We supply and install production lines for carpentry firms. We need a CNC machining centre for roof beams and glulam, which we fit into each customer's hall between the timber store and the assembly floor.

1. Quantity: 20 a year. Price aim: 260,000 euros each, ex works.
2. Timber: sections from 40 x 60 to 400 x 800 mm, standing on edge, up to 6 m long and 150 kg a metre. It is laid on and drawn off from the operator's side.
3. Saw, drill and rout the top, both sides and both ends without turning the timber over, up to the largest section.
4. Compound cuts for hips and valleys: the tool tilts at least 90 degrees either way and points in any direction on plan.
5. At least 10 kW at a router cutter. Customers own HSK 63 F tools of up to 12 kg. Six tools and the saw must be ready for use.
6. Positioning along the timber at 50 m/min or faster.
7. Finished joints within 1 mm of the drawing.
8. Plot: 20 x 5.5 m, with 5.5 m clear height including extraction pipes. Total mass below 12 t. The concrete floor may be drilled, but is not level.
9. Services: 400 V three-phase, fused at 80 A, for a load of 40 kW; air at 6 bar; extraction pipes of 180 mm from above.
10. The hall is full of wood dust. Chips and offcuts, even blocks of the largest section, must leave the cutting area unaided, at the side away from the operator.
11. Nobody may reach a turning tool. Tools must stand within 10 s of a stop. We supply fences and light barriers round the machine.
12. The maker is a steel fabricator with a small machine shop. It cannot mill long weldments; it can grind them, but takes off half a millimetre at most. Its press brake is too short for tall panels.

---

## Move the timber or move the portal

The largest timber weighs 6 x 150 = 900 kg. One layout lays it on a fixed bed and drives a gantry along it. The gantry's crossbeam alone would weigh about 600 kg, and two carriages with their heads add an estimated 1,050 kg, before any columns. Clamps would cover faces that need work, and the guard and the extraction would have to span the whole timber.

I keep the portal still and pass the timber through it. All cutting then happens close to one plane, inside a cabin 1.6 m long. The price is floor length, because a conveyor of 8.5 m stands on each side.

## Two heads, each open on one side

A single head would cost less, but it would have to cross the timber for every change of side. Two carriages share two rails and one rack on the crossbeam. A rack allows this; a single driven screw would move both together. Buffers meet when the rams are 720 mm apart.

The saw decides the head's shape. A 610 mm blade reaches 305 mm from the ram's axis. The C housing and ram flange have flats 98 mm from that axis, which leaves 207 mm of reach, so a 400 mm timber is parted from both sides. A fork round the 144 mm spindle would leave only 98 - 72 = 26 mm for its second cheek and bearing. A one-sided arm puts nothing there.

## Torque at the wrist

The spindle gives 12 kW at 7,000 rpm, or 16.4 Nm. On a 40 mm cutter that is 16.4 / 0.02 = 820 N, acting up to 257 mm from the pivot: 211 Nm. A 12 kg tool held level adds about 24 Nm. The A axis therefore needs 235 Nm, and its reducer is rated at 268 Nm. C uses the same size, to buy one family. The 4 Nm motors give 4 x 115 = 460 Nm at C before losses, and 552 Nm at A through its 48:40 belt.

Both reducers are hollow, so the head's leads run down the ram and through both axes.

The arm is sand cast in A356, with 9 mm side walls and 1.2 degrees of draft. Milling it from solid would start with a block of about 90 kg. At 40 arms a year a pattern is the cheaper way. Only its seats and joint faces are milled. Hubs and C housings are turned from C45.

## A stiff beam, and a ram that sets the finishing cut

The crossbeam is S355 tube, 406.4 mm square with a 12.7 mm wall. Both carriages, taken as one load of 10.3 kN at the middle of 3,220 mm, bend it 0.07 mm. The 304.8 x 6.35 mm tube used for the conveyors would bend 0.31 mm.

The ram is softer. Its tube is 152.4 mm square with a 6.35 mm wall, and at table height it hangs 1,820 mm below its lower guide blocks. If all of that length were tube, a side force of 820 N would bend it 0.60 mm; bending between the blocks adds to that, and the welded rail strip takes some away. Heavy cuts therefore need a lighter finishing pass.

An 80 mm air cylinder at 5.5 bar lifts with 4,536 mm² x 0.55 = 2.5 kN, close to the estimated weight of ram and head. The Z drive gives 20 x 10 x 0.9 / 0.036 = 5 kN, so it can hold the ram if the air fails. Its motor has a brake.

## Holding and feeding 900 kg

Each conveyor has a gripper on a rack. Its motor runs at 3,000 rpm through 10:1 to a 72 mm pinion, which allows 68 m/min; I set 60. Y and Z use the same gearbox.

The gripper is a gallows that reaches over the timber. A 100 mm cylinder closes the jaw with 4.4 kN. On a low timber this acts 870 mm below the jib's middle: 3.8 kNm, or 28 MPa in the 152.4 x 101.6 mm tube. The pad at the fence is pushed by two 80 mm cylinders with 6.0 kN together, so under a low timber it stays on its stops and sets the position. A high timber presses 225 mm above the lower stops, the cylinders only 71 mm: 4.4 x 225 = 990 Nm beats 6.0 x 71 = 430 Nm, and the pad's top tips back. A third cylinder must be added higher up before release. When open the pad draws back 8 mm behind the fence, to pass a bowed timber.

The control limits feed force to 2 kN while one gripper holds. That asks for friction of 2 / (2 x 4.4) = 0.23 at the toothed pads, and, before drag and cutting force, moves 900 kg at 2.2 m/s².

## Rollers open to the operator's side

Side loading rules out a front beam, so the acetal rollers hang from the fence on 42CrMo4 axles. Under a straight timber that spans the cut, the roller next to the cut carries most: 705 mm of timber, 1,037 N, plus 1,178 N from the cylinder of the pressure roller above it and about 290 N from the weight of that roller, its arm and slide. At the axle's 30 mm shoulder this gives 420 Nm and 159 MPa. The collar must stay pressed to the fence, which takes about 65 kN of preload, or 214 MPa in the 19.6 mm neck of an M24 thread. Before a timber's end reaches the outfeed it overhangs this roller by up to 960 mm and lifts off the next one, 900 mm short of the third: 1.47 x 1,860² / (2 x 900) = 2.8 kN, or 4.3 kN with the pressure roller. A bowed timber can rest on two rollers, with 4.4 kN on each before any pressure roller. That raises both stresses, to 280 and 377 MPa, so these cases must be tested. With the pressure roller they reach 373 and 503 MPa, but C45 this thick yields at 370 MPa at best: the axles are therefore of 42CrMo4, quenched and tempered to yield at 650 MPa, and have M30 threads. Tightening also twists the neck, which would bring that of an M24 thread to about 620 MPa; at M30 it is 25 mm thick and takes 135 kN, or about 330 MPa with the twist. The notch at the sharp shoulder and fatigue are not in these sums, and have still to be worked out.

Roller tracks bring timber in. Finished pieces leave over plain steel tubes, which cost less.

## Long seats without a long mill

Rails and racks sit on steel strips. Each strip is levelled on shims to 0.1 mm and stitch welded. The weldment is stress relieved and straightened until its seats lie within 0.3 mm, and then 0.45 mm is ground off. Frames are sawn tube and laser-cut plate. Tall cabinet and cabin panels are flat sheets welded at their corners, since the brake cannot fold them.

## Dust, waste and stopping

Roller blinds close the roof slot round the moving rams. A belt between the sills carries waste out at the back. There is 455 mm above it, so a 400 mm block passes lying on its side, through a strip curtain.

The cabin door stays locked until both spindles stand. The saw is held to 2,500 rpm. Its blade has an inertia of 0.5 x 8.3 x 0.305² = 0.39 kgm², so 16.4 Nm stops it in about 6 s.

## Cables, assembly and service

Six energy chains serve the two grippers, two carriages and two rams. Each head's leads end at a plug box on the ram and come off with the head. Ten servo drives and two inverters stand in the near cabinet tower, the air unit and main valve block in the far one.

The portal is welded first. The crossbeam is aligned, and its dowel holes are reamed through cap and pad together. Only the near column gets dowels; screw clearance at the far one takes up length. The cabin is lowered over it, then carriages, heads, cabinet and conveyors follow. Twenty-two levelling feet take up the floor under the conveyors; the plates of the portal and the side arms, the cabin and the cabinet must be shimmed on site. Carriage covers have loose sides for reaching the motors, and a roller comes off after one circlip.

## Check against the brief

- **Volume and price:** not costed; parts and shop hours must be priced against the 260,000 euros before release. Tube weldments, shared gearboxes and reducers, and two conveyors built largely from the same pieces serve the price.
- **Timber:** sizes met; an overhanging or bowed timber of 150 kg a metre is to be tested on roller axles of 42CrMo4. The jaws close to 25 mm and open to 475 mm. An 800 mm timber passes 21 mm under the jaw rails, so an upward bow beyond that will not pass. The conveyors leave 7 m clear for side loading.
- **All faces, largest section:** met. An upright auger clears timber to 826 mm high and the router cutter to 906 mm. The pivot sinks to 157 mm below the table, so a level tool reaches the full height of sides and ends. With columns, cabin and cabinet 180 mm lower the auger would clear only 826 - 180 = 646 mm, and higher sections could be drilled only from the sides. The price is a ram that bends 0.60 mm instead of 0.44.
- **Parting 400 x 800 mm:** to be tested. With 2 mm clearance at the housing, the two cuts of a 600 mm blade would only just meet; those of the 610 mm blade overlap by 10 mm. The upright blade hangs to 1,558 mm and the timber's top is at 1,500 mm, so the saw passes over it to change sides. Under a portal 180 mm lower the timber would have to be drawn clear first.
- **Angles:** met, with 110 degrees of tilt either way and 200 degrees of turn either way.
- **Power and tools:** met, with 12 kW at a router cutter, tools to 12 kg, eight tool places and a saw seat; the forks' hold on a 12 kg tool is to be tested. At 2,500 rpm the saw has only 4.3 kW, so deep cuts are slow.
- **Speed:** met, 60 m/min.
- **Accuracy:** to be tested; the ram is the weak link. Its bend in a light pass and the play of guides, racks and reducers must first be added up against the 1 mm.
- **Plot:** met, 17.9 x 5.0 m with the cabin door shut, and 5.1 m high over the pipe bends. The door is 760 mm wide, and its swing, with the interlock's tongue, takes the width to 5.44 m. A door 200 mm wider would fill the cabin's front up to its corner, but take 5.64 m, over the limit.
- **Mass:** met by estimate, about 10.7 t.
- **Services:** met for 400 V, 80 A fuses, 6 bar and four 180 mm pipes. The 40 kW is not shown: the spindles take 24 kW, the chiller and 24 V supply 3 kW, and the ten servos are rated at 38 kW together. The busiest cycle's load must be worked out, and the control must cap it.
- **Dust and waste:** the largest block clears the way out only when it lies on its side and is cut shorter than the 500 mm between the belt's sides; its fall, sealing and chip flow are to be tested. The control therefore halves high blocks level, drops the lower half first and keeps lengths under 400 mm, which costs time; such a half is at most 566 mm across its corners, and fits the 588 mm outlet however it turns. Turned, though, it can hang on the belt's sides and the chutes' lower edges, which stand up to 21 mm above the belt; these must be lowered to it.
- **Guarding:** missed at the open tunnels and the waste outlet; the locked door is provided. The 6 s stop is to be tested. A person walks 1.6 x 6 = 9.6 m while the saw runs down, so light barriers stand too near: fences with gates locked until both spindles stand must close these openings off, and loading waits. Where the gates stand in your fences, who supplies their locks and how the control releases them has to be settled with you. The model below doesn't have them, and this holds up its release.
- **Maker's limits:** met; no long weldment is milled, and grinding takes 0.45 mm.

design.py (build123d, millimetres) builds the pieces and their assembly, and ends with product, the parts list, where each made piece names the folder of its shop programs. Part 1 of 7:

FILE: design.py
"""Through-feed timber machining centre: fixed portal, two rams with two-axis heads, two gripper conveyors."""

import math
from collections import defaultdict
from contextlib import contextmanager
from functools import cache, partial

from build123d import *


# ---------------------------------------------------------------- stock and finishes
T2, T3, T5, T6, T8, T10, T13, T19 = 1.9, 3.04, 4.76, 6.35, 7.94, 9.53, 12.7, 19.05  # sheet and plate
S235, S355, DC01, C45 = "mild steel S235", "structural steel S355", "steel DC01", "steel C45"
GREY, PALE, DUST, ORANGE, YELLOW = "#98a6ae paint", "#bcc3c4 paint", "#a9a79e paint", "#dc8c1e paint", "#f0b414 paint"
DARK, BLACK, BRIGHT = "blackened steel", "black plastic", "steel"
CLEAR = {4: 4.5, 5: 5.5, 6: 6.6, 8: 9, 10: 11, 12: 13.5, 16: 17.5, 20: 22}  # clearance holes
PITCH = {4: 0.7, 5: 0.8, 6: 1, 8: 1.25, 10: 1.5, 12: 1.75, 16: 2, 20: 2.5, 24: 3, 30: 3.5}
HEAD = {4: 7, 5: 8.5, 6: 10, 8: 13, 10: 16, 12: 18, 16: 24}  # ISO 4762, class 12.9, fitted with thread locker
LOCK_NUTS = {5: (8, 4.7, 6.2), 6: (10, 5.2, 7), 20: (30, 18, 24)}  # ISO 10511: flats, thread and height
WASHERS = {5: (5.3, 10, 1), 8: (8.4, 16, 1.6), 12: (13, 37, 3)}  # bore, outside and thickness
FINE, CLINCH_HOLE, CLINCH_H = 1.5, 8.7, 4
UP, DOWN, RIGHT, LEFT, BACK, FRONT = (0, 0, 1), (0, 0, -1), (1, 0, 0), (-1, 0, 0), (0, 1, 0), (0, -1, 0)
ORIGIN = (0, 0, 0)


def grid(xs, ys, zs):
    return [(x, y, z) for x in xs for y in ys for z in zs]


def both(size):
    return (-size, size)


def row(count, pitch, middle=0):
    return [middle + (k - (count - 1) / 2) * pitch for k in range(count)]


def bolt_circle(d, count, z=0, way=UP):
    """Places on a circle about the axis way, z along it, half a pitch off the main directions."""
    turns = [math.radians(360 * (k + 0.5) / count) for k in range(count)]
    return [tuple(Plane(ORIGIN, z_dir=way).from_local_coords((d / 2 * math.cos(a), d / 2 * math.sin(a), z))) for a in turns]


def shifted(points, x=0, y=0, z=0):
    return [(a + x, b + y, c + z) for a, b, c in points]


# ---------------------------------------------------------------- main planes
CUT_X = -1830  # both rams move in this plane; the outfeed mirrors the infeed about it
PORTAL_Y = 1550  # middle of portal and cabin
MOUTH_Y = 1450  # middle of cabinet and tunnel
ROOF = 2380
TABLE = 700  # tops of rollers and tracks

# ---------------------------------------------------------------- guides, racks and their drives
# rail width and height, block height, width and length, pitch of the block's four M8
GUIDE_35, GUIDE_30 = (34, 29, 55, 70, 112, 50), (28, 26, 45, 60, 98, 40)
RAIL_PITCH, RACK_PITCH, RAIL_SINK = 80, 125, 12  # the catalogue's pitches; every hole takes a screw
BLOCK_ASIDE = 2 * RAIL_PITCH  # a block is run so far along its rail to free the holes under it
STRIP_W, RACK_STRIP_W, GRIND_STOCK = 50.8, 31.75, 0.45
GROUND, RAM_STRIP_T = T19 - GRIND_STOCK, T13 - GRIND_STOCK  # caps, pads and the seats of rails, racks and blocks, as ground after welding
# No mill here is long enough to plane a weldment, and the wheel takes 0.5 at most. So each strip is levelled to 0.1 on shims that take up the tube's bow, and stitch
# welded; the weldment is stress relieved and flame straightened until its seats lie within 0.3, and then ground
BUFFER_D, BUFFER_H, BUFFER_RISE, END_RISE, END_TAB = 50, 50, 32, 60, 56  # the rises: of a buffer and of the end plate's tab, above the beam
RAM_BUFFER_D, RAM_BUFFER_H = 40, 15
STRIKER_W, STRIKER_L = 38.1, 64  # strikers, buffer posts, shelves and lugs are welded on after the face beside them is ground
CAM_L, CAM_W, CAM_H, RAM_CAM_H, SWITCH_GAP = 100, 25.4, 50.8, 22.225, 23  # the gap: from a plate to its cam
OVERTRAVEL = 3  # a further cam trips each home switch so far before the end of its travel
GEARBOX_D, GEARBOX_H, GEARBOX_PILOT, GEARBOX_SHOULDER, GEARBOX_SHAFT, GEARBOX_RATIO = 120, 135, 90, 40, 32, 10
GEARBOX_FOOT, MESH_SLOT = 12, 3  # the gearbox slides toward the rack, to set the mesh
GEARBOX_HOLES, GEARBOX_CORNERS = grid(both(62), both(62), [0]), 159  # a driver passes the corners of its motor flange
MOTOR_W, MOTOR_PILOT, MOTOR_SHAFT, MOTOR_STUB, MOTOR_FLANGE = 130, 110, 24, 50, 12
MOTOR_HOLES = bolt_circle(145, 4)
X_MOTOR_L, Y_MOTOR_L, Z_MOTOR_L = 310, 250, 310
X_PINION, Y_PINION, PINION_H = 72, 60, 25  # pitch diameters: 24 teeth of module 3, for Z too, and 30 of module 2
X_RACK_SIZE, Y_RACK_SIZE = (26, 29, 8), (22, 24, 6)  # from the back to the pitch line, height, and screw
# ISO 15552: bore, width, pilot and pitch of the four M10
CYLINDER_80, CYLINDER_100, CYLINDER_ROD, CYLINDER_DEAD = (80, 95, 45, 72), (100, 114, 55, 89), 25, 140

# ---------------------------------------------------------------- portal
PORTAL_W, PORTAL_WALL, COLUMN_WALL = 406.4, 12.7, 9.525
PORTAL_X = -1500 + PORTAL_W / 2
CROSSBEAM_L, CROSSBEAM_LOW = 3800, 1970  # an upright auger passes over the highest timber
CROSSBEAM_TOP = CROSSBEAM_LOW + PORTAL_W
COLUMN_SPAN = 1610  # to each side of the middle
COLUMN_H = CROSSBEAM_LOW - T19 - 2 * GROUND
CAP_W, CAP_L = PORTAL_W + 8, 560
CAP_HOLES, CAP_DOWELS, DOWEL_D = grid(row(3, 150), both(245), [0]), [(-75, -245, 0), (75, 245, 0)], 12
COLUMN_ANCHORS, SILL_ANCHOR = [(-170, -245, 0), (170, -245, 0), (170, 245, 0)], (0, 45, 0)  # the sill lies over a foot's fourth corner
STOP_BOX_Z, TIMBER_SENSOR_AT = 1250, (-1200, 1560, CROSSBEAM_LOW)
SILL_W, SILL_H, SILL_X = 203.2, 304.8, -1370
SILL_L = 2 * COLUMN_SPAN - PORTAL_W
SILL_TOP = T19 + SILL_H
TIE_W, TIE_Y, TIE_Z = 101.6, 520, 250
TIE_L = 2 * (SILL_X - CUT_X) - SILL_W
WASTE_WAY = 590  # the height of the way over the waste belt; a block of the largest timber passes, lying on its side
BRIDGE_Y, BRIDGE_L, BRIDGE_TOP = 2500, 2 * (SILL_X - CUT_X) + TIE_W, WASTE_WAY + TIE_W
SAW_SEAT_D, SAW_SEAT_H, SAW_SEAT_FLOOR, SAW_SEAT_HOLES, SAW_SENSOR_X = 150, 24, 12, grid(both(18), [0], [0]), 170
Y_RAIL_X, Y_PINION_X, Y_BUFFER_X = (-1445, -1150), -1340, -1228
Y_RACK_X = Y_PINION_X + (Y_PINION + Y_RACK_SIZE[0]) / 2
Y_RAIL_HOLES, Y_RACK_HOLES = row(48, RAIL_PITCH), row(30, RACK_PITCH)
Y_RAIL_Z = CROSSBEAM_TOP + GROUND
ROOF_LUG_SPAN, ROOF_LUG_W, ROOF_LUG_L = 1100, 76.2, 100
ROOF_LUG_X = PORTAL_X + PORTAL_W / 2
POCKET_PITCH, FORK_T = 230, 7
COMBS = ((1765, 700), (1775, 700 + 2 * POCKET_PITCH))  # from the middle, and the lower pocket's height; the upper comb stands back to clear the C housing
FORK_HOLES = [(x, 0, -58) for x in both(25)]

# ---------------------------------------------------------------- carriages
RAM_Y = (PORTAL_Y - 1410, PORTAL_Y + 1410)
Y_OUT, Y_IN = 230, 2100  # travel toward the near end and across the timber
DECK_Z = Y_RAIL_Z + GUIDE_35[2]  # underside of the carriage; its pieces count from here and from the ram's axis
RAM_W, RAM_WALL, RAM_TOP = 152.4, 6.35, 4720
RAM_FACE = RAM_W / 2 + RAM_STRIP_T
FACE_X = RAM_FACE + GUIDE_30[2]  # the carriage's upright plate
COVER_X, COVER_W, COVER_H, COVER_LOW = (85, 780), 620, 588, 4
DECK_X, DECK_W = (FACE_X + GROUND, COVER_X[1] - T2), COVER_W - 2 * T2
CHEEK_H, CHEEK_Y = COVER_H - T2, DECK_W / 2 - T13  # CHEEK_Y: the inner face
CHEEK_WINDOW_X, CHEEK_WINDOWS = (400, 740), ((65, 165), (220, 545))  # to the blocks' screws, and to the motors and the board
Y_STRIKER = CROSSBEAM_L / 2 - BUFFER_H - Y_OUT - (RAM_Y[1] - PORTAL_Y)
Y_BUFFER_POST = (RAM_Y[1] - RAM_Y[0] - Y_IN) / 2 - BUFFER_H  # toward the other carriage
RIB_Z, RIB_BOW = 445, ((215, CHEEK_Y), (300, 60))  # behind the upper Z blocks
Y_BLOCKS = grid([x - CUT_X for x in Y_RAIL_X], both(164), [0])
Y_DRIVE = (Y_PINION_X - CUT_X, -190, 0)
Y_SWITCH = (438, -90, 0)
COVER_SCREWS, LID_SCREW_X, END_SCREW_Z = grid((230, 760), [0], (60, 540)), (300, 700), (150, 450)
LID_VENTS, LID_VENT = grid([560], both(85), [0]), (290, 50)
CHAIN_HOOD_W, CHAIN_HOOD_L, CHAIN_HOOD_H, CHAIN_HOOD_TOP = 280, 350, 110, 520
Y_CHAIN_W, Y_CHAIN_H, Y_CHAIN_X, Y_CHAIN_RUN = 170, 56, -870, 1080
CABLE_PORT_Z, CABLE_PORT_D = 470, 80
BOARD_AT, BOARD_SIZE, BOARD_POST = (290, 0, 280), (100, 60), 10
BOARD_HOLES = grid(both(44), both(24), [0])

# ---------------------------------------------------------------- rams
Z_UP, Z_STROKE = 10, 1320
FLANGE_TOP = -RAM_BUFFER_H - Z_UP  # the ram's flange, under the carriage
FLANGE_LOW = FLANGE_TOP - GROUND
FLANGE_D, FLANGE_BORE, HEAD_FLATS = 236, 126, 196  # flange and C housing have flats, so that the saw reaches 200 deep
FLANGE_HOLES, FLANGE_DOWELS = grid(both(45), both(88), [0]) + grid([-94], both(34), [0]), grid(both(100), [0], [0])
RAM_L = RAM_TOP - DECK_Z - FLANGE_TOP - T6
RAM_STRIP_Y, RAM_STRIP_L, FLANGE_NOSE = (-63.5, 114.3), 1930, 195  # the strip reaches past the ram on one side, for the rack
Z_RAIL_Y, Z_RAIL_L, Z_RAIL_LOW = both(48), 1900, -10
Z_RAIL_HOLES = row(24, RAIL_PITCH)
Z_BLOCKS = grid([FACE_X], Z_RAIL_Y, (70, 500))
Z_RACK_Y, Z_RACK_L, Z_RACK_MIDDLE, Z_RACK_HOLES = 95, 1500, 985, row(12, RACK_PITCH)
Z_DRIVE, Z_SHAFT_HOLE, SPACER_W = (DECK_X[0], Z_RACK_Y + (X_PINION + X_RACK_SIZE[0]) / 2, 285), 60, 150  # motor and gearbox lie behind the face
BALANCER, BALANCER_Z, BALANCER_PORT_Z = (-30, 145, 0), 450, 490
UPPER_BUFFERS, LOWER_BUFFER = grid([172], both(52), [0]), (48, 112, BALANCER_Z + T19)  # under the deck, and on the balancer's shelf
RAM_STOP_W, RAM_STOP_L, RAM_STOP_HOLES = 50.8, 80, grid([0], [-8], (20, 60))
RAM_STOP = (RAM_W / 2, 104, LOWER_BUFFER[2] + RAM_BUFFER_H + Z_STROKE - Z_UP)
BALANCE_LUG_Z, BALANCE_LUG_W, BALANCE_LUG_LEG, BALANCE_LUG_T = 400, 63.5, 101.6, 15.875  # it stays above magazine and timber
Z_SWITCH = (FACE_X, 0, 300)
Z_CAMS, RAM_CAM_HOLES, RAM_CAM_SINK = (Z_SWITCH[2] - Z_UP, Z_SWITCH[2] + Z_STROKE - Z_UP - OVERTRAVEL), grid([0], [0], (35, 80)), 7
Z_CHAIN_W, Z_CHAIN_H, Z_CHAIN_Y, Z_CHAIN_X, Z_CHAIN_LOOP = 100, 56, -150, (-180, 310), 1890
Z_CHAIN_END, ANCHOR_W = 1850, 50.8
CHAIN_TAB, CHAIN_BRACKET, CHAIN_HOLES = 55, 6, both(15)  # a chain's end bracket is screwed on so far beyond its last pin
RAM_PORT_D, RAM_PORT_Z, PLUG_OUT, PLUG_Y, PLUG_H, PLUG_HOLES = 50, 1688, 140, (-200, 50), 95, grid([0], [0], both(60))

# ---------------------------------------------------------------- the blinds over the rams' slot, and the duct between the Y chains
COLLAR_X, COLLAR_HALF, COLLAR_H = (-180, PORTAL_X - PORTAL_W / 2 - CUT_X), 210, 68  # under each carriage; it ends 2 above the roof
COLLAR_GAP, COLLAR_BAY, COLLAR_HOLES = ((-90, COLLAR_X[1]), (-85, 120)), ((-68, 8), (100, 184)), grid((170, 270), both(170), [0])  # for the ram, and for the balancer's lug
BLIND_X, BLIND_W, BLIND_T, BLIND_SPAN, BLIND_HOLES = sum(COLLAR_X) / 2, 484, 0.5, 1950, both(210)  # the span: from the middle to an outer roll
ROLL_D, ROLL_L, ROLL_SLIT, ROLL_SCREW = 60, COLLAR_X[1] - COLLAR_X[0], 6, 17  # the slit's height; the screws' distance from the case's corner
BLIND_BAR, HEM_Z, LEDGE_W = 19.05, ROLL_SCREW - COLLAR_H, 38.1
CABLE_DUCT_H, CABLE_DUCT_L, CABLE_DUCT_FLANGE = 60, 920, 24
CABLE_DUCT_HOLES = grid([(Y_CHAIN_W + CABLE_DUCT_FLANGE) / 2 + 1], both(350), [0])

# ---------------------------------------------------------------- heads
# Depths in a joint count inward from the face of its housing.
REDUCER_D, REDUCER_SPIGOT, REDUCER_OUT, REDUCER_IN, HOLLOW, REDUCER_RATIO = 140, 116, 92, 50, 38, 115
OUTPUT_DEPTH, CASE_FRONT, SEAT_DEPTH, WEB_DEPTH, OUTPUT_END, INPUT_END = 14, 18, 50, 62, 68, 120
CASE_CIRCLE, OUTPUT_CIRCLE, HUB_CIRCLE = (127, 8), (74, 8), (138, 8)
HUB_D, HUB_L, HUB_GAP, SEAL_BORE, PILOT_D, PILOT_H, HUB_BORE, HUB_SINK = 156, 57, 1, 120, 60, 3, 35, 27
HUB_MARK, HUB_MARK_SIZE = (-HUB_D / 2, 0, -15), (9, 4)  # the hole that a home switch senses
A_OUT, A_CIRCLE, A_SINK, A_WEB_HOLE = 40, (124, 8), 7, 100  # the A reducer stands so far out of the arm, in a cup of its hub
A_FLOOR, A_SEAT, A_WEB, A_PIN = OUTPUT_DEPTH - A_OUT, SEAT_DEPTH - A_OUT, 32, (-A_CIRCLE[0] / 2, 0, 0)
HUB_SLOT_Z, HUB_SLOT_W, HUB_SLOT_DEPTH, HUB_SLOT_ARC, HUB_SLOT_CUTTER = -20, 6.35, 3, (-70, 47), 19.05  # the arc: where it begins, and how far it runs
SEAL_D, SEAL_H, LEAD_IN = 150, 12, 1
PIN_D, PIN_L, PIN_HOLE, PIN_SLOT, HUB_PIN = 10, 24, 14, 2, (-HUB_CIRCLE[0] / 2, 0, 0)  # the dowels that locate the head's parts
WAY_D, WAY_WALL, WAY_LOW, A_WAY_LOW, A_WAY_END, CABLE_GRIP_H = 34.925, 1.2, -30, -45, INPUT_END - 3, 16  # the tube that keeps the cables off a reducer's input
C_HOUSING_D, C_HOUSING_H, C_MOTOR_SEAT, C_MOTOR_FLANGE, C_MOTOR_CIRCLE = 226, 95, 72, 172, (156, 6)
C_MOTOR_D, C_MOTOR_L = 120, 220
ARM_H, ARM_W, ARM_WALL, ARM_DRAFT, ARM_ROUND = 400, 91, 9, 1.2, 14  # ARM_W: half width at the back
ARM_FACE, ARM_NECK, ARM_BACK, ARM_NOSE = -150, -228, -303, 86
BOSS_SHOULDER, BOSS_TOP, THROAT_Z, THROAT_R, CHIN_Z = 68, 106, 115, 170, 335
ARM_FLOOR, ARM_STOCK, ARM_STEP, CORE_ROUND = -239, 2, -90, 3  # the belt room's floor
A_MOTOR_Z, A_MOTOR_W, A_MOTOR_L, A_MOTOR_PILOT, A_MOTOR_SHAFT = 335, 80, 150, 70, 19
A_MOTOR_HOLES = bolt_circle(90, 4)
A_PLATE_HOLES, A_BELT_SLOT = grid([0], both(56), both(28)), 4  # the plate slides to tension the belt
A_PULLEYS, A_PULLEY_H, A_PULLEY_BOSS = (75.3, 62.5), 20, 12  # HTD 5M, 48 and 40 teeth
ARM_COVER_HOLES = grid([0], both(79), row(4, 95, 242.5))
HEEL_SECTIONS, HEEL_WALL = ((-140, 83, 0), (-215, 64, 45), (-310, 39, 105)), 7  # x, depth under the A axis, and the height at which the side begins to sweep in
HEEL_KNEE, HEEL_SLOPE, HEEL_R = 18, 25, 180  # about this height the back rounds off into a slope
A_SWITCH_HOLES = [(ARM_FACE, y, 88) for y in both(12)]
BOSS_HOLE, LEAD_HOLE = (ARM_FACE, 54, 72), (ARM_FACE, 0, 87)
SPINDLE_W, SPINDLE_H, SPINDLE_L, SPINDLE_REAR, NOSE_D, NOSE_H = 144, 148, 200, 120, 128, 20
ADAPTER_T, ADAPTER_L = 20, 190
ADAPTER_HOLES, ADAPTER_PINS = grid([0], both(45), both(80)), grid([0], both(60), [0])
HSK_FLANGE, HSK_FLANGE_H, HSK_TAPER, HSK_SHANK, HSK_GROOVE = 63, 26, 38, 25, 18  # HSK 63 F
GAUGE = SPINDLE_L / 2 + NOSE_H + 2  # pivot to the spindle's face
COLLET_FACE, COLLET_NUT_H, AUGER_D, AUGER_L, CUTTER_SHANK = 75, 29, 10, 140, 20  # ER 40
BLADE_D, BLADE_T, BLADE_TEETH, BLADE_SEAT, SAW_FLANGE_D, SAW_FLANGE_T = 610, 4, 60, 84, 120, 8
C_RANGE, A_RANGE = 200, 110
C_FACE = FLANGE_LOW - C_HOUSING_H
PIVOT = C_FACE - HUB_GAP - HUB_L - ARM_H

# ---------------------------------------------------------------- conveyors
BED_X0, BED_HALF = -1480, 4250  # the end at the cut, and half the length
BED_X = BED_X0 + BED_HALF
BED_HALVES = (BED_X - BED_HALF / 2, BED_X + BED_HALF / 2)
BED_W, BED_WALL, BED_Y0 = 304.8, 6.35, 1612.7
BED_Y, BED_LOW = BED_Y0 + BED_W / 2, SILL_TOP + T19
BED_TOP = BED_LOW + BED_W
BED_PAD_HOLES = grid(both(45), both(190), [0])
X_RAIL_Y, X_RACK_Y, X_BUFFER_Y = (1667, 1879), 1719, 1818
X_PINION_Y = X_RACK_Y + (X_PINION + X_RACK_SIZE[0]) / 2
X_RAIL_HOLES, X_RACK_HOLES = row(53, RAIL_PITCH), row(34, RACK_PITCH)
X_RAIL_Z = BED_TOP + GROUND
FENCE_H, FENCE_T, FENCE_MITRE = 127, 31.75, 60  # the mitre leads the timber in at the cut
FENCE_Y = BED_Y0 - FENCE_T
ROLLER_D, ROLLER_L, ROLLER_BORE, ROLLER_GAP, ROLLER_TAPER = 95, 340, 44.45, 15, 30
ROLLER_Z = TABLE - ROLLER_D / 2
FENCE_TOP = ROLLER_Z + FENCE_H / 2
ROLLER_X = [-1350, -900, *range(-450, 801, 250), *range(1200, 3201, 400), *range(3700, 6701, 500)]
OUTFEED_ROLLER_X = [*ROLLER_X[:6], *range(600, 3001, 400), *range(3530, 4531, 500), *range(5100, 6701, 800)]
BEARING_BORE, BEARING_D, BEARING_W, BEARING_SINK = 30, 62, 16, 3  # 6206
AXLE_D, AXLE_THREAD, AXLE_FLATS = 44.45, 30, 36
CLIP_GROOVE, CLIP_T = 28.6, 1.5  # DIN 471 for a shaft of 30
ROLLER_FLOAT = 0.7  # from a bearing to the axle's shoulder, and to the circlip, so that a warm roller can grow
BASE_W, BASE_H, BASE_Y0, BASE_LOW, BASE_X0 = 152.4, 254, 1030, 20, 560
BASE_Y, BASE_TOP = BASE_Y0 + BASE_W / 2, BASE_LOW + BASE_H
BASE_HALF = (BED_X + BED_HALF - BASE_X0) / 2
BASE_HALVES = (BASE_X0 + BASE_HALF / 2, BASE_X0 + 3 * BASE_HALF / 2)
SLING_HOLE_X, CONDUIT_X, SLING_HOLE_D = 3930, 3460, 50  # the largest drill
BASE_BACK, BASE_DECK, BASE_SHEET_L = 2000, BASE_TOP + T5, 2150  # the box behind the tube; its sheets come in three lengths
BASE_SHEETS = row(3, BASE_SHEET_L, BASE_X0 + BASE_HALF)
SHOULDER_X = (800, 1600, 2400, 3200, 4200, 5200, 6200, 6900)
BULKHEAD_X = (BASE_X0 + 10, *SHOULDER_X, BASE_X0 + 2 * BASE_HALF - 10)  # they shut the ends, and stand under the shoulders
FRONT_FEET, REAR_FEET = (1080, 1850, 2580, 3320, 4270, 5600, 6900), SHOULDER_X[::2]
FOOT_W, FOOT_H, FOOT_L, FOOT_Z, FOOT_SCREW, FOOT_OUT, FOOT_WALL = 127, 76.2, 110, 55, 24, 60, 25.4
CROSS_X, CROSS_Y, CROSS_W, CROSS_H, TRACK_H, CROSS_WALL = (705, 1345, 2080, 3595), (-935, 1180), 101.6, 127, 48, 6.35
CROSS_L, CROSS_LOW = CROSS_Y[1] - CROSS_Y[0], TABLE - TRACK_H - CROSS_H
LEG_Y, LEG_FOOT, LEG_HOLES = -600, (160, 120), [(x, 0, 0) for x in both(66)]
TRACK_ROLLERS, TRACK_PITCH, TRACK_HOLES = 46, 45, both(900)
SKID_X, SKID_H, SKID_TOP = both(35), 101.6, TABLE - 0.5
SKID_GAP = 5  # to the fence
OUTFEED_ARM_X, OUTFEED_ARM_Y, OUTFEED_ARM_W, OUTFEED_ARM_H = (1650, 3190, 4680, 6330), (-500, FENCE_Y - 3), 76.2, 101.6  # plain bars between the rollers
OUTFEED_LEG_Y, OUTFEED_ARM_LOW = (0, 850), SKID_TOP - OUTFEED_ARM_H
TRAY_X, TRAY_L, TRAY_W, TRAY_Z, TRAY_LIP, TRAY_RIBS, TRAY_HOLES = -170, 1060, 500, 520, 90, both(400), (-180, 500)
TROUGH_X, TROUGH_L, TROUGH_W, TROUGH_H, TROUGH_Z = 4175, 4350, 177.8, 38.1, 590
X_CHAIN_W, X_CHAIN_H, X_CHAIN_Y, X_CHAIN_FIXED, X_CHAIN_LOOP, X_CHAIN_R = 100, 50, BED_Y0 + BED_W + TROUGH_W / 2, 2180, 2900, 125
X_CHAIN_SAG = ((-900, 195), (-1800, 210), (-2400, 285))  # of the upper run, from under the loop
BOX_X, BOX_Z = 2670, 460
BED_STOP_BOX = (0, -100, 85)  # on the end plate

# ---------------------------------------------------------------- pressure rollers over the last roller on each side of the cut
PRESS_X, PRESS_Y, PRESS_POST_W, PRESS_TOP = ROLLER_X[0], 500, 101.6, 1780
PRESS_STROKE, PRESS_SLIDE_L, PRESS_END, PRESS_FOOT = 950, 220, 60, 12
PRESS_BORE, PRESS_W, PRESS_DEPTH, PRESS_TABLE = 50, 100, 70, 90
PRESS_L = PRESS_STROKE + PRESS_SLIDE_L + 2 * PRESS_END
PRESS_FEET, PRESS_HOLES = grid(both(25), [0], (-15, 15 - PRESS_L)), grid(both(42), [PRESS_TABLE], (-120, -255))  # from the top of the post's face
PRESS_ROLLER_Z, PRESS_ROLLER_Y, PRESS_ARM = TABLE + 30 + PRESS_STROKE + ROLLER_D / 2, 1245, (50.8, 63.5)  # parked over the gripper's way

# ---------------------------------------------------------------- grippers
GRIP_X, GRIP_Y, GRIP_Z = -314, 1630, X_RAIL_Z + GUIDE_35[2]  # its pieces count from under the post's front face
X_IN, X_OUT = 930, 6450
X_STRIKER_Y = X_BUFFER_Y + 5.5 - GRIP_Y
X_STRIKERS = (BED_X0 + BUFFER_H + X_IN - GRIP_X, BED_X + BED_HALF - BUFFER_H - X_OUT - GRIP_X)
X_BLOCKS = grid((-140, 790), [y - GRIP_Y for y in X_RAIL_Y], [0])
X_DRIVE, X_SWITCH = (-150, X_PINION_Y - GRIP_Y, 0), (300, BED_Y0 + BED_W + CAM_W / 2 - GRIP_Y, 0)
SLED_X, SLED_Y = (-406, 884), (-T19, 320)
POST_W, POST_H, BACK_PLATE_H = 152.4, 820, 720
STAY_Y, STAY_KNEES = (26, 126), ((0, 450), (335, 370), (678, 95))
JIB_W, JIB_H, JIB_WALL, JIB_STRIP_W, JIB_Y, JIB_Z = 152.4, 101.6, 9.525, 127, (-945, POST_W), GROUND + POST_H
JIB_RAIL_X, JIB_RAIL_Y, JIB_RAIL_Z, JIB_RAIL_L, JIB_RAIL_HOLES = both(48), -500, JIB_Z - RAM_STRIP_T, 880, row(11, RAIL_PITCH)
PAD_W, PAD_H, PAD_X, PAD_LOW, PAD_HOLES = 360, 560, -225, TABLE + 20 - GRIP_Z, grid(both(85), [0], both(225))
PAD_Z = PAD_LOW + PAD_H / 2
PAD_RAMP, PAD_GROOVES, PAD_GROOVE_DEPTH = (40, 10), [y for y in row(54, 5) if abs(abs(y) - PAD_HOLES[-1][0]) > 10], 2  # a land is left along the threads
# The datum jaw stands 8 behind the fence when open, and 2 before it on its stops.
DATUM_STROKE, PILLAR_D, PILLAR_L, BUSH_D, BUSH_L, BUSH_FLANGE = 10, 16, 35, 22, 20, 3
DATUM_Y = BUSH_FLANGE + DATUM_STROKE - PILLAR_L  # the open pad's back
DATUM_CYLINDERS, DATUM_W, DATUM_L, DATUM_ROD, DATUM_HOLES = grid([PAD_X], [0], (75, 175)), 96, 64, 20, grid(both(36), both(36), [0])  # ISO 21287
JAW_SENSOR, JAW_SENSOR_SIZE, JAW_SENSOR_HOLES = (-105, -T19, 640), (260, 15, 100), grid((-95, -5), [0], [0])
JAW_OPEN, JAW_STROKE, JAW_X, JAW_L, JAW_LOW = 475, 450, (SLED_X[0], 90), 365, 0
JAW_Y = DATUM_Y - DATUM_STROKE - 2 * T19 - JAW_OPEN  # the open jaw's plate
JAW_TOP = JIB_RAIL_Z - GUIDE_30[2]
JAW_BLOCKS = grid(JIB_RAIL_X, (JAW_Y - 50, JAW_Y - 330), [0])
JAW_CYLINDER, EAR_W = (-140, -20, JIB_Z + 35), 124
GRIP_CHAIN = (-110, X_CHAIN_Y - GRIP_Y, 300)  # last pin of the energy chain

# ---------------------------------------------------------------- cabinet, cabin and what stands on them
CABINET_L, CABINET_HALF, TOWER_W, LINTEL = 900, 1450, 436, 2020
TUNNEL_HALF, TUNNEL_H, TUNNEL_X, EDGE_W = 815, 1690, -60, 38.1
DOOR_X, DOOR_Z, DOOR_LAP, DOOR_GAP = (-880, -70), (80, 2010), 25, 6.5  # x: the edge with the lock, and the one with the hinges
DOOR_WINDOW, DOOR_VENTS, VENT_W = (-500, 1170, 265, 330), grid([-500], [0], (275, 1775)), 255  # window: x, z, width, height
VENT_CUT, GASKET_W, GASKET_T = 224, 15, 9.5  # the gasket as sold; the door squeezes it to DOOR_GAP
BLANK_D, DOOR_BLANKS, WALL_BLANK = 22, [(-840, 0, 1950), (-150, 0, 1725)], (-CABINET_L, -300, 1280)
LAMP_D, LAMP_L, LAMP_Y, LAMP_OUT = 40, 630, 1230, 45
MAIN_SWITCH, DOOR_LOCK = (-800, 0, 1455), (-830, 0, 1080)
VENT_HOLES, SWITCH_HOLES, LOCK_HOLES = grid(both(118), [0], [0]), grid([0], [0], both(36)), grid([0], [0], (-100, 24))
HINGE_Z, HINGE_D, HINGE_L, HINGE_OUT = (260, 1830), 16, 50, 10
CABINET_SWING, CABIN_SWING = 150, 144  # the cabin door's stile then comes up to the door frame
PANEL_X, PANEL_Z, PANEL_W, PANEL_H, PANEL_POST = -475, 1050, 740, 1760, 25  # the mounting plate and all on it
PANEL_HOLES = grid(both(350), [0], both(860))
# what the mounting plates carry: (width, depth, height), and each place
MODULES = {"Servo drive": ((60, 190, 260), grid(row(10, 68), [0], [620])), "CNC unit": ((240, 120, 200), [(-200, 0, 240)]), "Safety relay": ((90, 110, 100), [(-15, 0, 240)]),
           "Speed monitor": ((45, 110, 100), [(75, 0, 240)]), "Power supply": ((110, 130, 125), [(200, 0, 240)]), "Inverter": ((180, 200, 320), grid((-220, 0), [0], [-170])),
           "Supply breaker": ((54, 75, 90), [(170, 0, -170)]), "Motor starter": ((45, 100, 110), [(270, 0, -170)]),
           "Main fuses": ((106, 100, 180), [(-290, 0, -600)]), "Mains filter": ((90, 150, 260), [(-175, 0, -600)]), "Contactor": ((90, 130, 115), [(-60, 0, -600)]),
           "Terminal strip": ((260, 50, 60), [(170, 0, -600)])}
AIR_MODULES = {"Air unit": ((190, 110, 240), [(-150, 0, 400)]), "Dump valve": ((80, 100, 160), [(60, 0, 400)]), "Valve block": ((260, 90, 110), [(100, 0, 50)]),
               "Grease pump": ((180, 170, 300), [(-150, 0, -350)]), "Balance receiver": ((200, 200, 480), [(180, 0, -380)]), "Braking resistor": ((80, 60, 300), [(270, 0, 620)])}
TIMBER_SENSOR, SAW_SENSOR, STOP_BOX = {"Timber sensor": ((30, 50, 60), [ORIGIN])}, {"Saw sensor": ((30, 28, 60), [ORIGIN])}, {"Stop box": ((72, 60, 72), [ORIGIN])}
MODULE_EAR = 12
SERVICE_HOLES, SERVICE_VENTS = grid(both(392), [0], row(3, 900)), grid(both(200), [0], [730])
WALL_PORT, WALL_PORT_D = (-1200, 1900), CABLE_PORT_D  # cables from the cabinet to the cabin
ROOF_PORTS, ROOF_PORT_D = grid([-850], (1140, 1960), [0]), WALL_PORT_D
FACE_PORT, FACE_PORT_D, TOWER_PORT_Z = (-1000, 2110), 40, 130  # from the middle of the face, and its height
CABIN_X, CABIN_HALF, FRAME_W, TUBE_WALL = (-2490, -CABINET_L), 2170, 50.8, 3
CABIN_Y = (PORTAL_Y - CABIN_HALF, PORTAL_Y + CABIN_HALF)
CONSOLE_W, SLOT_X, OPEN_ROOF = 600, (-1975, ROOF_LUG_X + 4), CROSSBEAM_L / 2 + 20
CABIN_DOOR_X, CABIN_DOOR_Z = (-1501, -2261), (60, 2171)  # a glazed frame from post to post; its swing stays within the plot
CABIN_WINDOW, CABIN_LOW_WINDOW = ((sum(CABIN_DOOR_X) / 2, z, 650, h) for z, h in ((1550, 1130), (380, 500)))
CABIN_LOCK, KEEPER, STILE_IN = (-1581, 0, 915), (30, 60), 11  # the lock's tongue lies behind a tab of the frame
PANE_LAP = 25
# The outfeed has an open tunnel like the infeed's; an apron shuts the wall under the table
APRON_H, APRON_NOTCH, APRON_NOTCH_Z, APRON_PORT = TABLE - 10, (1540, 1990), 315, (CABIN_X[0], BASE_Y + 20, 60)
FLAP_HALF, FLAP_Z, FLAP_LOW, FLAP_T, FLAP_BAND, FLAP_STRIPS = 315, WASTE_WAY + 25, 160, 3, 25.4, 6  # outside the waste outlet
FLAP_HOLES = grid([0], both(250), [0])
WALL_STOP_BOX = (CABIN_X[0], 450, STOP_BOX_Z)
JOIN_Y, JOIN_Z = FRAME_W / 2, (500, 1500)
DUCT_D, DUCTS = 177.8, ((-2320, 170, 0), (-2320, 1460, 0), (-2320, 2600, 0), (-1165, 3600, 0))
SPIGOT_H, HOSE_H, RISER_TOPS, ELBOW_R = 80, 1140, (4720, 4460, 4360, 4580), 260
DUCT_TURNS, ELBOW_RUN = (70, 75, 80, 200), 450
CHILLER, CHILLER_SIZE = (-325, 1610, 0), (530, 460, 660)
CHILLER_HOLES = grid(both(200), both(245), [0])
MONITOR_Z, MONITOR_HOLES = 1520, grid(both(50), [0], both(50))  # VESA 100
DESK_W, DESK_Z, DESK_OUT, DESK_SLOPE, DESK_LIP = 560, 1090, 370, 170, 45  # the slope rises at 45 degrees
MONITOR_LEAD_Z, DESK_LEAD_Z = MONITOR_Z - 110, DESK_Z + 33
KEYPAD_HOLES, STOP_AT = grid((-240, 140), [0], [0]), (215, 0, 0)
KEYBOARD_AT, MOUSE_AT, PENDANT_AT = (-50, -275), (210, -275), (-248, 0, 1480)
CONSOLE_PORTS = [(0, 0, MONITOR_LEAD_Z), (0, 0, DESK_LEAD_Z), (STOP_AT[0], 0, DESK_LEAD_Z), (PENDANT_AT[0], 0, PENDANT_AT[2] - 60)]
CONSOLE_PORT_D = 30
STUD_H, CABINET_STUD, DOOR_STUD, SILL_STUD = 25, (-200, 120, T3), (-140, 0, 560), (SILL_X, 400, SILL_TOP)  # protective earth
WASTE_Y, WASTE_W, WASTE_SIDE, DRUM_D, DRUM_Z = (720, 3900), 500, 152.4, 113, 76  # waste belt
WASTE_FLANGE, WASTE_END, WASTE_SLOT, DRUM_IN, CHUTE_L = 38.1, 80, 50, 25, 1200  # the idler slides to tension the belt, and both drums to track it
SLIDER_L, SLIDER_END = 2880, 30  # it ends so far from the driven drum's axis, and fills the nip outside the cabin


# ================================================================ features that many pieces share
PIECES, SHAPES = {}, {}


def made(name, material, finish):
    """Lists a piece that the shop makes."""
    def listed(make):
        PIECES[name] = {"folder": make.__name__.removeprefix("make_"), "material": material, "finish": finish}
        SHAPES[name] = cache(make)
        return SHAPES[name]
    return listed


def bought(name, sold_as, finish, grams=None, *sizes, **words):
    """Lists a bought piece; sizes go to its function."""
    def listed(make):
        PIECES[name] = {"bought": sold_as, "finish": finish, **({"grams": grams} if grams else {}), **words}
        SHAPES[name] = cache(partial(make, *sizes))
        return make
    return listed


def threads(points, d, way, depth, male=False, pitch=None):
    """The threads of a bought piece, which begin in the face that looks along way."""
    return [{"male": male, "d": d, "pitch": pitch or PITCH[d], "from": list(p), "to": list(Vector(p) - Vector(way) * depth)} for p in points]


def facing(points, way):
    return [Plane(p, z_dir=way).location for p in points]


def block(x, y, z, mode=Mode.ADD):
    """A box between the limits x, y and z."""
    with Locations((min(x), min(y), min(z))):
        Box(abs(x[1] - x[0]), abs(y[1] - y[0]), abs(z[1] - z[0]), align=Align.MIN, mode=mode)


def rods(points, d, length, way=UP, mode=Mode.ADD):
    """Cylinders that stand on the points."""
    with Locations(*facing(points, way)):
        Cylinder(d / 2, length, align=(Align.CENTER, Align.CENTER, Align.MIN), mode=mode)


def rod(d, z0, z1, mode=Mode.ADD):
    rods([(0, 0, z0)], d, z1 - z0, UP, mode)


def bore(d, z0, z1):
    rod(d, z0, z1, Mode.SUBTRACT)


def holes(points, d, depth, way=UP):
    """Holes into the face that looks along way."""
    rods(points, d, depth, -Vector(way), Mode.SUBTRACT)


def tapped(points, d, depth, way=UP):
    """Blind threads, drilled three pitches deeper."""
    holes(points, d, depth, way)
    holes(points, round(d - PITCH[d] + 0.01, 1), depth + 3 * PITCH[d], way)


def counterbored(points, d, depth, sink, way=UP):
    holes(points, CLEAR[d], depth, way)
    holes(points, HEAD[d] + 1, sink, way)


def slots(plane, points, width, travel, depth, angle=0):
    """Slots through the plane, along its x unless turned."""
    with BuildSketch(plane) as sketch:
        with Locations(*points):
            SlotCenterToCenter(travel, width, rotation=angle)
    extrude(sketch.sketch, depth, both=True, mode=Mode.SUBTRACT)


def outline(plane, corners, radius=0):
    with BuildSketch(plane) as sketch:
        with BuildLine():
            Polyline(*corners, close=True)
        make_face()
        if radius:
            fillet(sketch.vertices(), radius)
    return sketch.sketch


def module_holes(modules):
    return [(x, 0, z + dz) for size, places in modules.values() for x, _, z in places for dz in both(size[2] / 2 + MODULE_EAR)]


def panel(plane, u, v, radius=0):
    """A rectangle between the limits u and v."""
    return outline(plane, [(u[0], v[0]), (u[1], v[0]), (u[1], v[1]), (u[0], v[1])], radius)


def box_section(plane, w, h, wall):
    with BuildSketch(plane) as sketch:
        RectangleRounded(w, h, 2 * wall)
        RectangleRounded(w - 2 * wall, h - 2 * wall, wall, mode=Mode.SUBTRACT)
    return sketch.sketch


def channel_section(plane, w, h, wall):
    return outline(plane, [(-w / 2, 0), (w / 2, 0), (w / 2, h), (w / 2 - wall, h), (w / 2 - wall, wall), (wall - w / 2, wall), (wall - w / 2, h), (-w / 2, h)])


def angle_section(plane, w, h, wall):
    return outline(plane, [(0, 0), (w, 0), (w, wall), (wall, wall), (wall, h), (0, h)])


def bent_section(plane, corners, t, radius=None):
    """Sheet that runs through the corners with its middle, bent at an inside radius of one thickness, or rolled at radius."""
    with BuildSketch(plane) as sketch:
        with BuildLine():
            FilletPolyline(*corners, radius=(radius or t) + t / 2)
        trace(line_width=t)
    return sketch.sketch


def end_plate(plane, w, tab):
    """Shuts a beam; only the buffer's tab stands above the seats, so that the wheel can run out."""
    left, right = (tab + u for u in both(END_TAB / 2))
    return outline(plane, [(-w / 2, -w / 2), (w / 2, -w / 2), (w / 2, w / 2), (right, w / 2), (right, w / 2 + END_RISE), (left, w / 2 + END_RISE), (left, w / 2), (-w / 2, w / 2)], 10)


def strip(length, width, stations, d):
    """Seat of a rail or a rack."""
    with BuildPart() as part:
        block(both(length / 2), both(width / 2), (0, GROUND))
        holes(grid(stations, [0], [GROUND]), d, GROUND)
    return part.part


def turned(profile):
    """Half a section through the z axis, from (diameter, z) corners."""
    return outline(Plane.XZ, [(d / 2, z) for d, z in profile])


# ================================================================ standard parts and bought units
def make_cap_screw(d, length):
    with BuildPart() as part:
        rod(d, -length, 0)
        rod(HEAD[d], 0, d)
        with BuildSketch(Plane.XY.offset(d)):
            RegularPolygon(0.4 * d, 6, major_radius=False)
        extrude(amount=-d / 2, mode=Mode.SUBTRACT)
    return part.part


def make_bearing_ring(inner, outer):
    with BuildPart() as part:
        rod(outer, 0, BEARING_W)
        bore(inner, 0, BEARING_W)
    return part.part


BEARING = "deep groove ball bearing 6206-2RS, 30 x 62 x 16"
bought("Bearing inner ring", BEARING, BRIGHT, 70, BEARING_BORE, 40.3)(make_bearing_ring)
bought("Bearing outer ring", BEARING, DARK, 130, 40.4, BEARING_D)(make_bearing_ring)


@bought("Circlip", "circlip DIN 471, 30 x 1.5", DARK, 3.3, material="spring steel", flexible=True)
def make_circlip():
    with BuildPart() as part:
        rod(CLIP_GROOVE + 7, 0, CLIP_T)
        bore(CLIP_GROOVE, 0, CLIP_T)
        block((0, CLIP_GROOVE), both(1.5), (0, CLIP_T), Mode.SUBTRACT)
        holes(grid([CLIP_GROOVE / 2 + 1.4], both(3.5), [CLIP_T]), 2, CLIP_T)
    return part.part


@bought("Dowel", "ISO2338 12x36", BRIGHT, None, DOWEL_D, 36)
@bought("Head dowel", f"ISO2338 {PIN_D}x{PIN_L}", BRIGHT, None, PIN_D, PIN_L)
def make_dowel(d, length):
    with BuildPart() as part:
        rod(d, 0, length)
        chamfer(part.edges().filter_by(GeomType.CIRCLE), d / 10)
    return part.part


@bought("Diamond pin", f"diamond locating pin {PIN_D} m6 x {PIN_L}, hardened and ground", BRIGHT, 11)
def make_diamond_pin():
    """Its upper half bears along y only, and gives way along x, toward the round pin or pilot."""
    with BuildPart() as part:
        add(make_dowel(PIN_D + 0.01, PIN_L))
        with Locations((0, 0, PIN_L)):
            for turn in (*both(30), 150, 210):
                with Locations(Rot(Z=turn) * Pos(X=0.32 * PIN_D)):
                    Box(PIN_D, 2 * PIN_D, PIN_L, align=(Align.MIN, Align.CENTER, Align.CENTER), mode=Mode.SUBTRACT)
    return part.part


def hexagon(flats, z0, z1):
    with BuildSketch(Plane.XY.offset(z0)) as sketch:
        RegularPolygon(flats / 2, 6, major_radius=False)
    extrude(sketch.sketch, z1 - z0)


def make_nut(d, flats, thread, height):
    with BuildPart() as part:
        hexagon(flats, 0, thread)
        rod(0.88 * flats, 0, height)
        bore(d, 0, height)
    return part.part


bought("Nut M24", "ISO4032 M24", DARK, None, 24, 36, 21.5, 21.5)(make_nut)
for size, nut in LOCK_NUTS.items():
    bought(f"Lock nut M{size}", f"ISO10511 M{size}" + f"x{FINE}" * (size >= 20), "zinc steel", None, size, *nut)(make_nut)


@bought("Washer 5", "ISO7089 M5", "zinc steel", None, *WASHERS[5])
@bought("Washer 8", "ISO7089 M8", "zinc steel", None, *WASHERS[8])
@bought("Washer 12", "large washer ISO 7093, 13 x 37 x 3", "zinc steel", 22, *WASHERS[12])
def make_washer(hole, d, t):
    with BuildPart() as part:
        rod(d, 0, t)
        bore(hole, 0, t)
    return part.part


@bought("Clinch nut", "CLINCH M6", "zinc steel")
def make_clinch_nut():
    with BuildPart() as part:
        rod(11, 0, CLINCH_H)
        rod(CLINCH_HOLE, -0.9, 0)
        bore(6, -0.9, CLINCH_H)
    return part.part


SET_SCREW_L = 6


@bought("Set screw", f"ISO4026 M5x{SET_SCREW_L}", DARK)
def make_set_screw():
    with BuildPart() as part:
        revolve(turned([(0, 0), (5, 0), (5, 0.6 - SET_SCREW_L), (3.8, -SET_SCREW_L), (0, -SET_SCREW_L)]), Axis.Z)
        with BuildSketch():
            RegularPolygon(1.25, 6, major_radius=False)
        extrude(amount=-2.4, mode=Mode.SUBTRACT)
    return part.part


@bought("Buffer", "cellular polyurethane buffer 50 x 50 with M10 stud", "#c9b98a rubber", 90, BUFFER_D, BUFFER_H, 10, material="TPU", threads=threads([ORIGIN], 10, UP, 12, True))
@bought("Ram buffer", "rubber buffer 40 x 15 with M8 stud", "black rubber", 50, RAM_BUFFER_D, RAM_BUFFER_H, 8, material="rubber NBR", threads=threads([ORIGIN], 8, UP, 12, True))
def make_buffer(d, height, stud):
    with BuildPart() as part:
        rod(d, 0, height)
        rod(stud, -12, 0)
    return part.part


SWITCH_END = 40


@bought("Home switch", "inductive proximity switch M12 x 1, 4 mm, 24 V, with its lock nut", "nickel", 35, threads=threads([(0, 0, GROUND)], 12, UP, GROUND + 20, True, 1))
def make_home_switch():
    """Its thread sets the gap to the cam."""
    with BuildPart() as part:
        rod(12, -20, 28)
        hexagon(17, GROUND, GROUND + 4)
        rod(10, 28, SWITCH_END)
    return part.part


def make_grommet(d):
    """The cables pierce its membrane, which holds them and keeps the dust out."""
    with BuildPart() as part:
        revolve(turned([(0, -T3), (d + 0.3, -T3), (d + 0.3, 0), (d + 8, 0), (d + 6, 2), (d - 4, 2), (d - 4, 0), (0, 0)]), Axis.Z)
    return part.part


for size in (BLANK_D, CONSOLE_PORT_D, FACE_PORT_D, CABLE_PORT_D):
    bought(f"Grommet {size}", f"membrane grommet for a hole of {size}", "black rubber", size // 3, size, material="rubber NBR")(make_grommet)


@bought("Earth stud", "weld-on earthing boss 40 with M8 stud and nut", "zinc steel", 75, material=S235)
def make_earth_stud():
    with BuildPart() as part:
        rod(40, 0, 6)
        rod(8, 6, STUD_H)
        hexagon(13, 10, 16.8)
    return part.part


@bought("Levelling foot", "levelling foot M24 x 110, base 100", DARK, 1100, threads=threads([(0, 0, 110)], FOOT_SCREW, UP, 90, True))
def make_levelling_foot():
    with BuildPart() as part:
        revolve(turned([(0, 0), (100, 0), (100, 10), (40, 20), (FOOT_SCREW, 20), (FOOT_SCREW, 110), (0, 110)]), Axis.Z)
        with BuildSketch(Plane.XY.offset(110)):
            Rectangle(14, 14)
        extrude(amount=15)
    return part.part


GUIDE_NAMES = {GUIDE_35: "linear guide size 35", GUIDE_30: "linear guide size 30"}
BED_HOLES, BED_RACK_HOLES = ([x + half - BED_X for half in BED_HALVES for x in stations] for stations in (X_RAIL_HOLES, X_RACK_HOLES))


def rail_section(guide, play=0.0):
    w, h = guide[0] / 2 + play, guide[1] + play
    half = [(w, 0), (w, 8), (w - 4, 12), (w - 4, h - 12), (w, h - 8), (w, h)]
    return outline(Plane.YZ, half + [(-y, z) for y, z in reversed(half)])


@bought("X rail", GUIDE_NAMES[GUIDE_35], BRIGHT, 53500, GUIDE_35, 2 * BED_HALF, tuple(BED_HOLES))
@bought("Y rail", GUIDE_NAMES[GUIDE_35], BRIGHT, 23900, GUIDE_35, CROSSBEAM_L, tuple(Y_RAIL_HOLES))
@bought("Z rail", GUIDE_NAMES[GUIDE_30], BRIGHT, 8500, GUIDE_30, Z_RAIL_L, tuple(Z_RAIL_HOLES))
@bought("Jaw rail", GUIDE_NAMES[GUIDE_30], BRIGHT, 3900, GUIDE_30, JIB_RAIL_L, tuple(JIB_RAIL_HOLES))
def make_rail(guide, length, stations):
    """The X rails come in butted lengths, as do the racks"""
    with BuildPart() as part:
        extrude(rail_section(guide), length / 2, both=True)
        counterbored(grid(stations, [0], [guide[1]]), 8, guide[1], RAIL_SINK)
    return part.part


def block_holes(guide, z=0):
    return grid(both(guide[5] / 2), both(guide[5] / 2), [z])

@bought("Block 35", GUIDE_NAMES[GUIDE_35], BRIGHT, 1450, GUIDE_35, threads=threads(block_holes(GUIDE_35, GUIDE_35[2]), 8, UP, 14))
@bought("Block 30", GUIDE_NAMES[GUIDE_30], BRIGHT, 880, GUIDE_30, threads=threads(block_holes(GUIDE_30, GUIDE_30[2]), 8, UP, 14))
def make_guide_block(guide):
    _, _, height, width, length, _ = guide
    with BuildPart() as part:
        block(both(length / 2), both(width / 2), (7, height))
        extrude(rail_section(guide, 0.05), length, both=True, mode=Mode.SUBTRACT)
        holes(block_holes(guide, height), 8, 14)
    return part.part


X_RACK, Y_RACK, Z_RACK = "rack and pinion, module 3, 24 teeth", "rack and pinion, module 2, 30 teeth", "hardened rack and pinion, module 3, 24 teeth"


@bought("X rack", X_RACK, DARK, 50000, X_RACK_SIZE, 2 * BED_HALF, tuple(BED_RACK_HOLES))
@bought("Y rack", Y_RACK, DARK, 15600, Y_RACK_SIZE, CROSSBEAM_L, tuple(Y_RACK_HOLES))
@bought("Z rack", Z_RACK, DARK, 8800, X_RACK_SIZE, Z_RACK_L, tuple(Z_RACK_HOLES))
def make_rack(size, length, stations):
    """Rack and pinion are drawn to their pitch lines"""
    w, h, d = size
    with BuildPart() as part:
        block(both(length / 2), both(w / 2), (0, h))
        counterbored(grid(stations, [0], [h]), d, h, RAIL_SINK)
    return part.part


def key(d, z0, z1, mode=Mode.ADD):
    """A parallel key on a shaft of d, or its keyway in the hub."""
    play = 0.02 if mode == Mode.SUBTRACT else 0
    block((0, d / 2 + 2.5 + 10 * play), both(3 + (d > 22) + (d > 30) + play), (z0, z1), mode)


@bought("X pinion", X_RACK, DARK, 750, X_PINION)
@bought("Y pinion", Y_RACK, DARK, 500, Y_PINION)
@bought("Z pinion", Z_RACK, DARK, 750, X_PINION)
def make_pinion(d):
    with BuildPart() as part:
        rod(d - 0.6, 0, PINION_H)
        bore(GEARBOX_SHAFT + 0.02, 0, PINION_H)
        key(GEARBOX_SHAFT, 0, PINION_H, Mode.SUBTRACT)
    return part.part


GEARBOX = "planetary gearbox size 120, 10:1, with slotted flange"
PINION_DROP = GROUND + GUIDE_35[2] - 4  # gearbox face to the pinion's underside
SHAFT_END = (0, 0, 0.5 - PINION_DROP)


@bought("Gearbox", GEARBOX, DARK, 5400, threads=threads(shifted(MOTOR_HOLES, z=GEARBOX_H), 8, UP, 20))
def make_gearbox():
    with BuildPart() as part:
        rod(GEARBOX_D, 0, GEARBOX_H - 30)
        rod(GEARBOX_PILOT - 0.1, -4, 0)
        extrude(panel(Plane.XY, both(MOTOR_W / 2), both(MOTOR_W / 2)), GEARBOX_FOOT, dir=UP)
        rods(GEARBOX_HOLES, 20, GEARBOX_FOOT)
        with BuildSketch(Plane.XY.offset(GEARBOX_H)):
            Rectangle(MOTOR_W, MOTOR_W)
            Circle(GEARBOX_CORNERS / 2, mode=Mode.INTERSECT)
        extrude(amount=-30)
        bore(GEARBOX_SHOULDER + 0.1, -4, 20)
        bore(60.1, 19.9, GEARBOX_H - 19.9)
        bore(50.1, 20, GEARBOX_H)
        bore(MOTOR_PILOT, GEARBOX_H - 5, GEARBOX_H)
        slots(Plane.XY, GEARBOX_HOLES, CLEAR[8], MESH_SLOT, GEARBOX_FOOT)
        holes(shifted(MOTOR_HOLES, z=GEARBOX_H), 8, 20)
    return part.part


@bought("Gearbox output", GEARBOX, BRIGHT, 1500, threads=threads([SHAFT_END], 12, DOWN, 24))
def make_gearbox_output():
    with BuildPart() as part:
        rod(GEARBOX_SHAFT, SHAFT_END[2], 0)
        rod(GEARBOX_SHOULDER, PINION_H - PINION_DROP, 20)
        rod(60, 20, 70)
        key(GEARBOX_SHAFT, SHAFT_END[2], PINION_H - PINION_DROP)
        holes([SHAFT_END], 12, 24, DOWN)
    return part.part


@bought("Gearbox input", GEARBOX, BRIGHT, 600)
def make_gearbox_input():
    with BuildPart() as part:
        rod(60, 70.1, GEARBOX_H - 20)
        rod(50, GEARBOX_H - 20, GEARBOX_H - 8)
        bore(MOTOR_SHAFT + 0.02, GEARBOX_H - MOTOR_STUB - 2, GEARBOX_H)
        key(MOTOR_SHAFT, GEARBOX_H - MOTOR_STUB - 2, GEARBOX_H, Mode.SUBTRACT)
    return part.part


SERVOS = {"X": "AC servo motor 400 V 20 Nm 3000 rpm, 24 V brake, multi-turn encoder", "Y": "AC servo motor 400 V 12 Nm 3000 rpm, 24 V brake, multi-turn encoder",
          "Z": "AC servo motor 400 V 20 Nm 3000 rpm, 24 V safety brake, multi-turn encoder"}


@bought("X motor", SERVOS["X"], "black paint", 15000, X_MOTOR_L)
@bought("Y motor", SERVOS["Y"], "black paint", 10500, Y_MOTOR_L)
@bought("Z motor", SERVOS["Z"], "black paint", 15000, Z_MOTOR_L)
def make_servo(length):
    """The shaft points down; the power and encoder sockets stand on top."""
    with BuildPart() as part:
        extrude(panel(Plane.XY, both(MOTOR_W / 2), both(MOTOR_W / 2)), length - 40)
        chamfer(part.edges().filter_by(Axis.Z), 38)
        extrude(panel(Plane.XY, both(MOTOR_W / 2), both(MOTOR_W / 2), 8), MOTOR_FLANGE)
        rod(100, length - 40, length)
        rod(MOTOR_PILOT - 0.1, -3.5, 0)
        rods([(x, 0, length) for x in both(25)], 26, 25)
        bore(MOTOR_SHAFT + 0.1, -3.5, 30)
        bore(70.1, 29.9, length - 59.9)
        holes(shifted(MOTOR_HOLES, z=MOTOR_FLANGE), CLEAR[8], MOTOR_FLANGE)
    return part.part


@bought("X rotor", SERVOS["X"], BRIGHT, 4500, X_MOTOR_L)
@bought("Y rotor", SERVOS["Y"], BRIGHT, 3000, Y_MOTOR_L)
@bought("Z rotor", SERVOS["Z"], BRIGHT, 4500, Z_MOTOR_L)
def make_servo_rotor(length):
    with BuildPart() as part:
        rod(MOTOR_SHAFT, -MOTOR_STUB, 30)
        rod(70, 30, length - 60)
        key(MOTOR_SHAFT, -MOTOR_STUB, -12)
    return part.part


BALANCE_UNIT, JAW_UNIT = "pneumatic cylinder ISO 15552, 80 x 1330, 6 bar", f"pneumatic cylinder ISO 15552, 100 x {JAW_STROKE}, 6 bar, with pilot check valves and position sensor"
BALANCE_HOLES, JAW_HOLES = (grid(both(size[3] / 2), both(size[3] / 2), [0]) for size in (CYLINDER_80, CYLINDER_100))
BALANCE_STROKE = Z_STROKE + 10
BALANCE_REACH = BALANCER_Z + T19 - BALANCE_LUG_Z  # barrel's face to the rod's shoulder
JAW_REACH = JAW_CYLINDER[1] - JAW_Y


@bought("Balance barrel", BALANCE_UNIT, "#5c5f62 paint", 11500, CYLINDER_80, BALANCE_HOLES, BALANCE_STROKE, threads=threads(BALANCE_HOLES, 10, DOWN, 20))
@bought("Jaw barrel", JAW_UNIT, "black paint", 6600, CYLINDER_100, JAW_HOLES, JAW_STROKE, threads=threads(JAW_HOLES, 10, DOWN, 20))
def make_cylinder_barrel(size, places, stroke):
    """The rod leaves downward."""
    d, width, pilot, _ = size
    with BuildPart() as part:
        extrude(panel(Plane.XY, both(width / 2), both(width / 2), 8), stroke + CYLINDER_DEAD)
        rod(pilot - 0.2, -10, 0)
        bore(d, 50, stroke + 90)
        bore(CYLINDER_ROD + 0.1, -10, 50)
        holes(places, 10, 20, DOWN)
    return part.part


@bought("Balance rod", BALANCE_UNIT, "chrome", 6000, CYLINDER_80[0], BALANCE_REACH, BALANCE_STROKE - Z_UP - 5, threads=threads([(0, 0, -BALANCE_REACH - 10)], 20, UP, 35, True, FINE))
@bought("Jaw rod", JAW_UNIT, "chrome", 3000, CYLINDER_100[0], JAW_REACH, 0, threads=threads([(0, 0, -JAW_REACH - 10)], 20, UP, 35, True, FINE))
def make_cylinder_rod(d, reach, piston):
    with BuildPart() as part:
        rod(CYLINDER_ROD, -reach, 50 + piston)
        rod(d - 0.1, 50 + piston, 90 + piston)
        rod(20, -reach - 45, -reach)
    return part.part
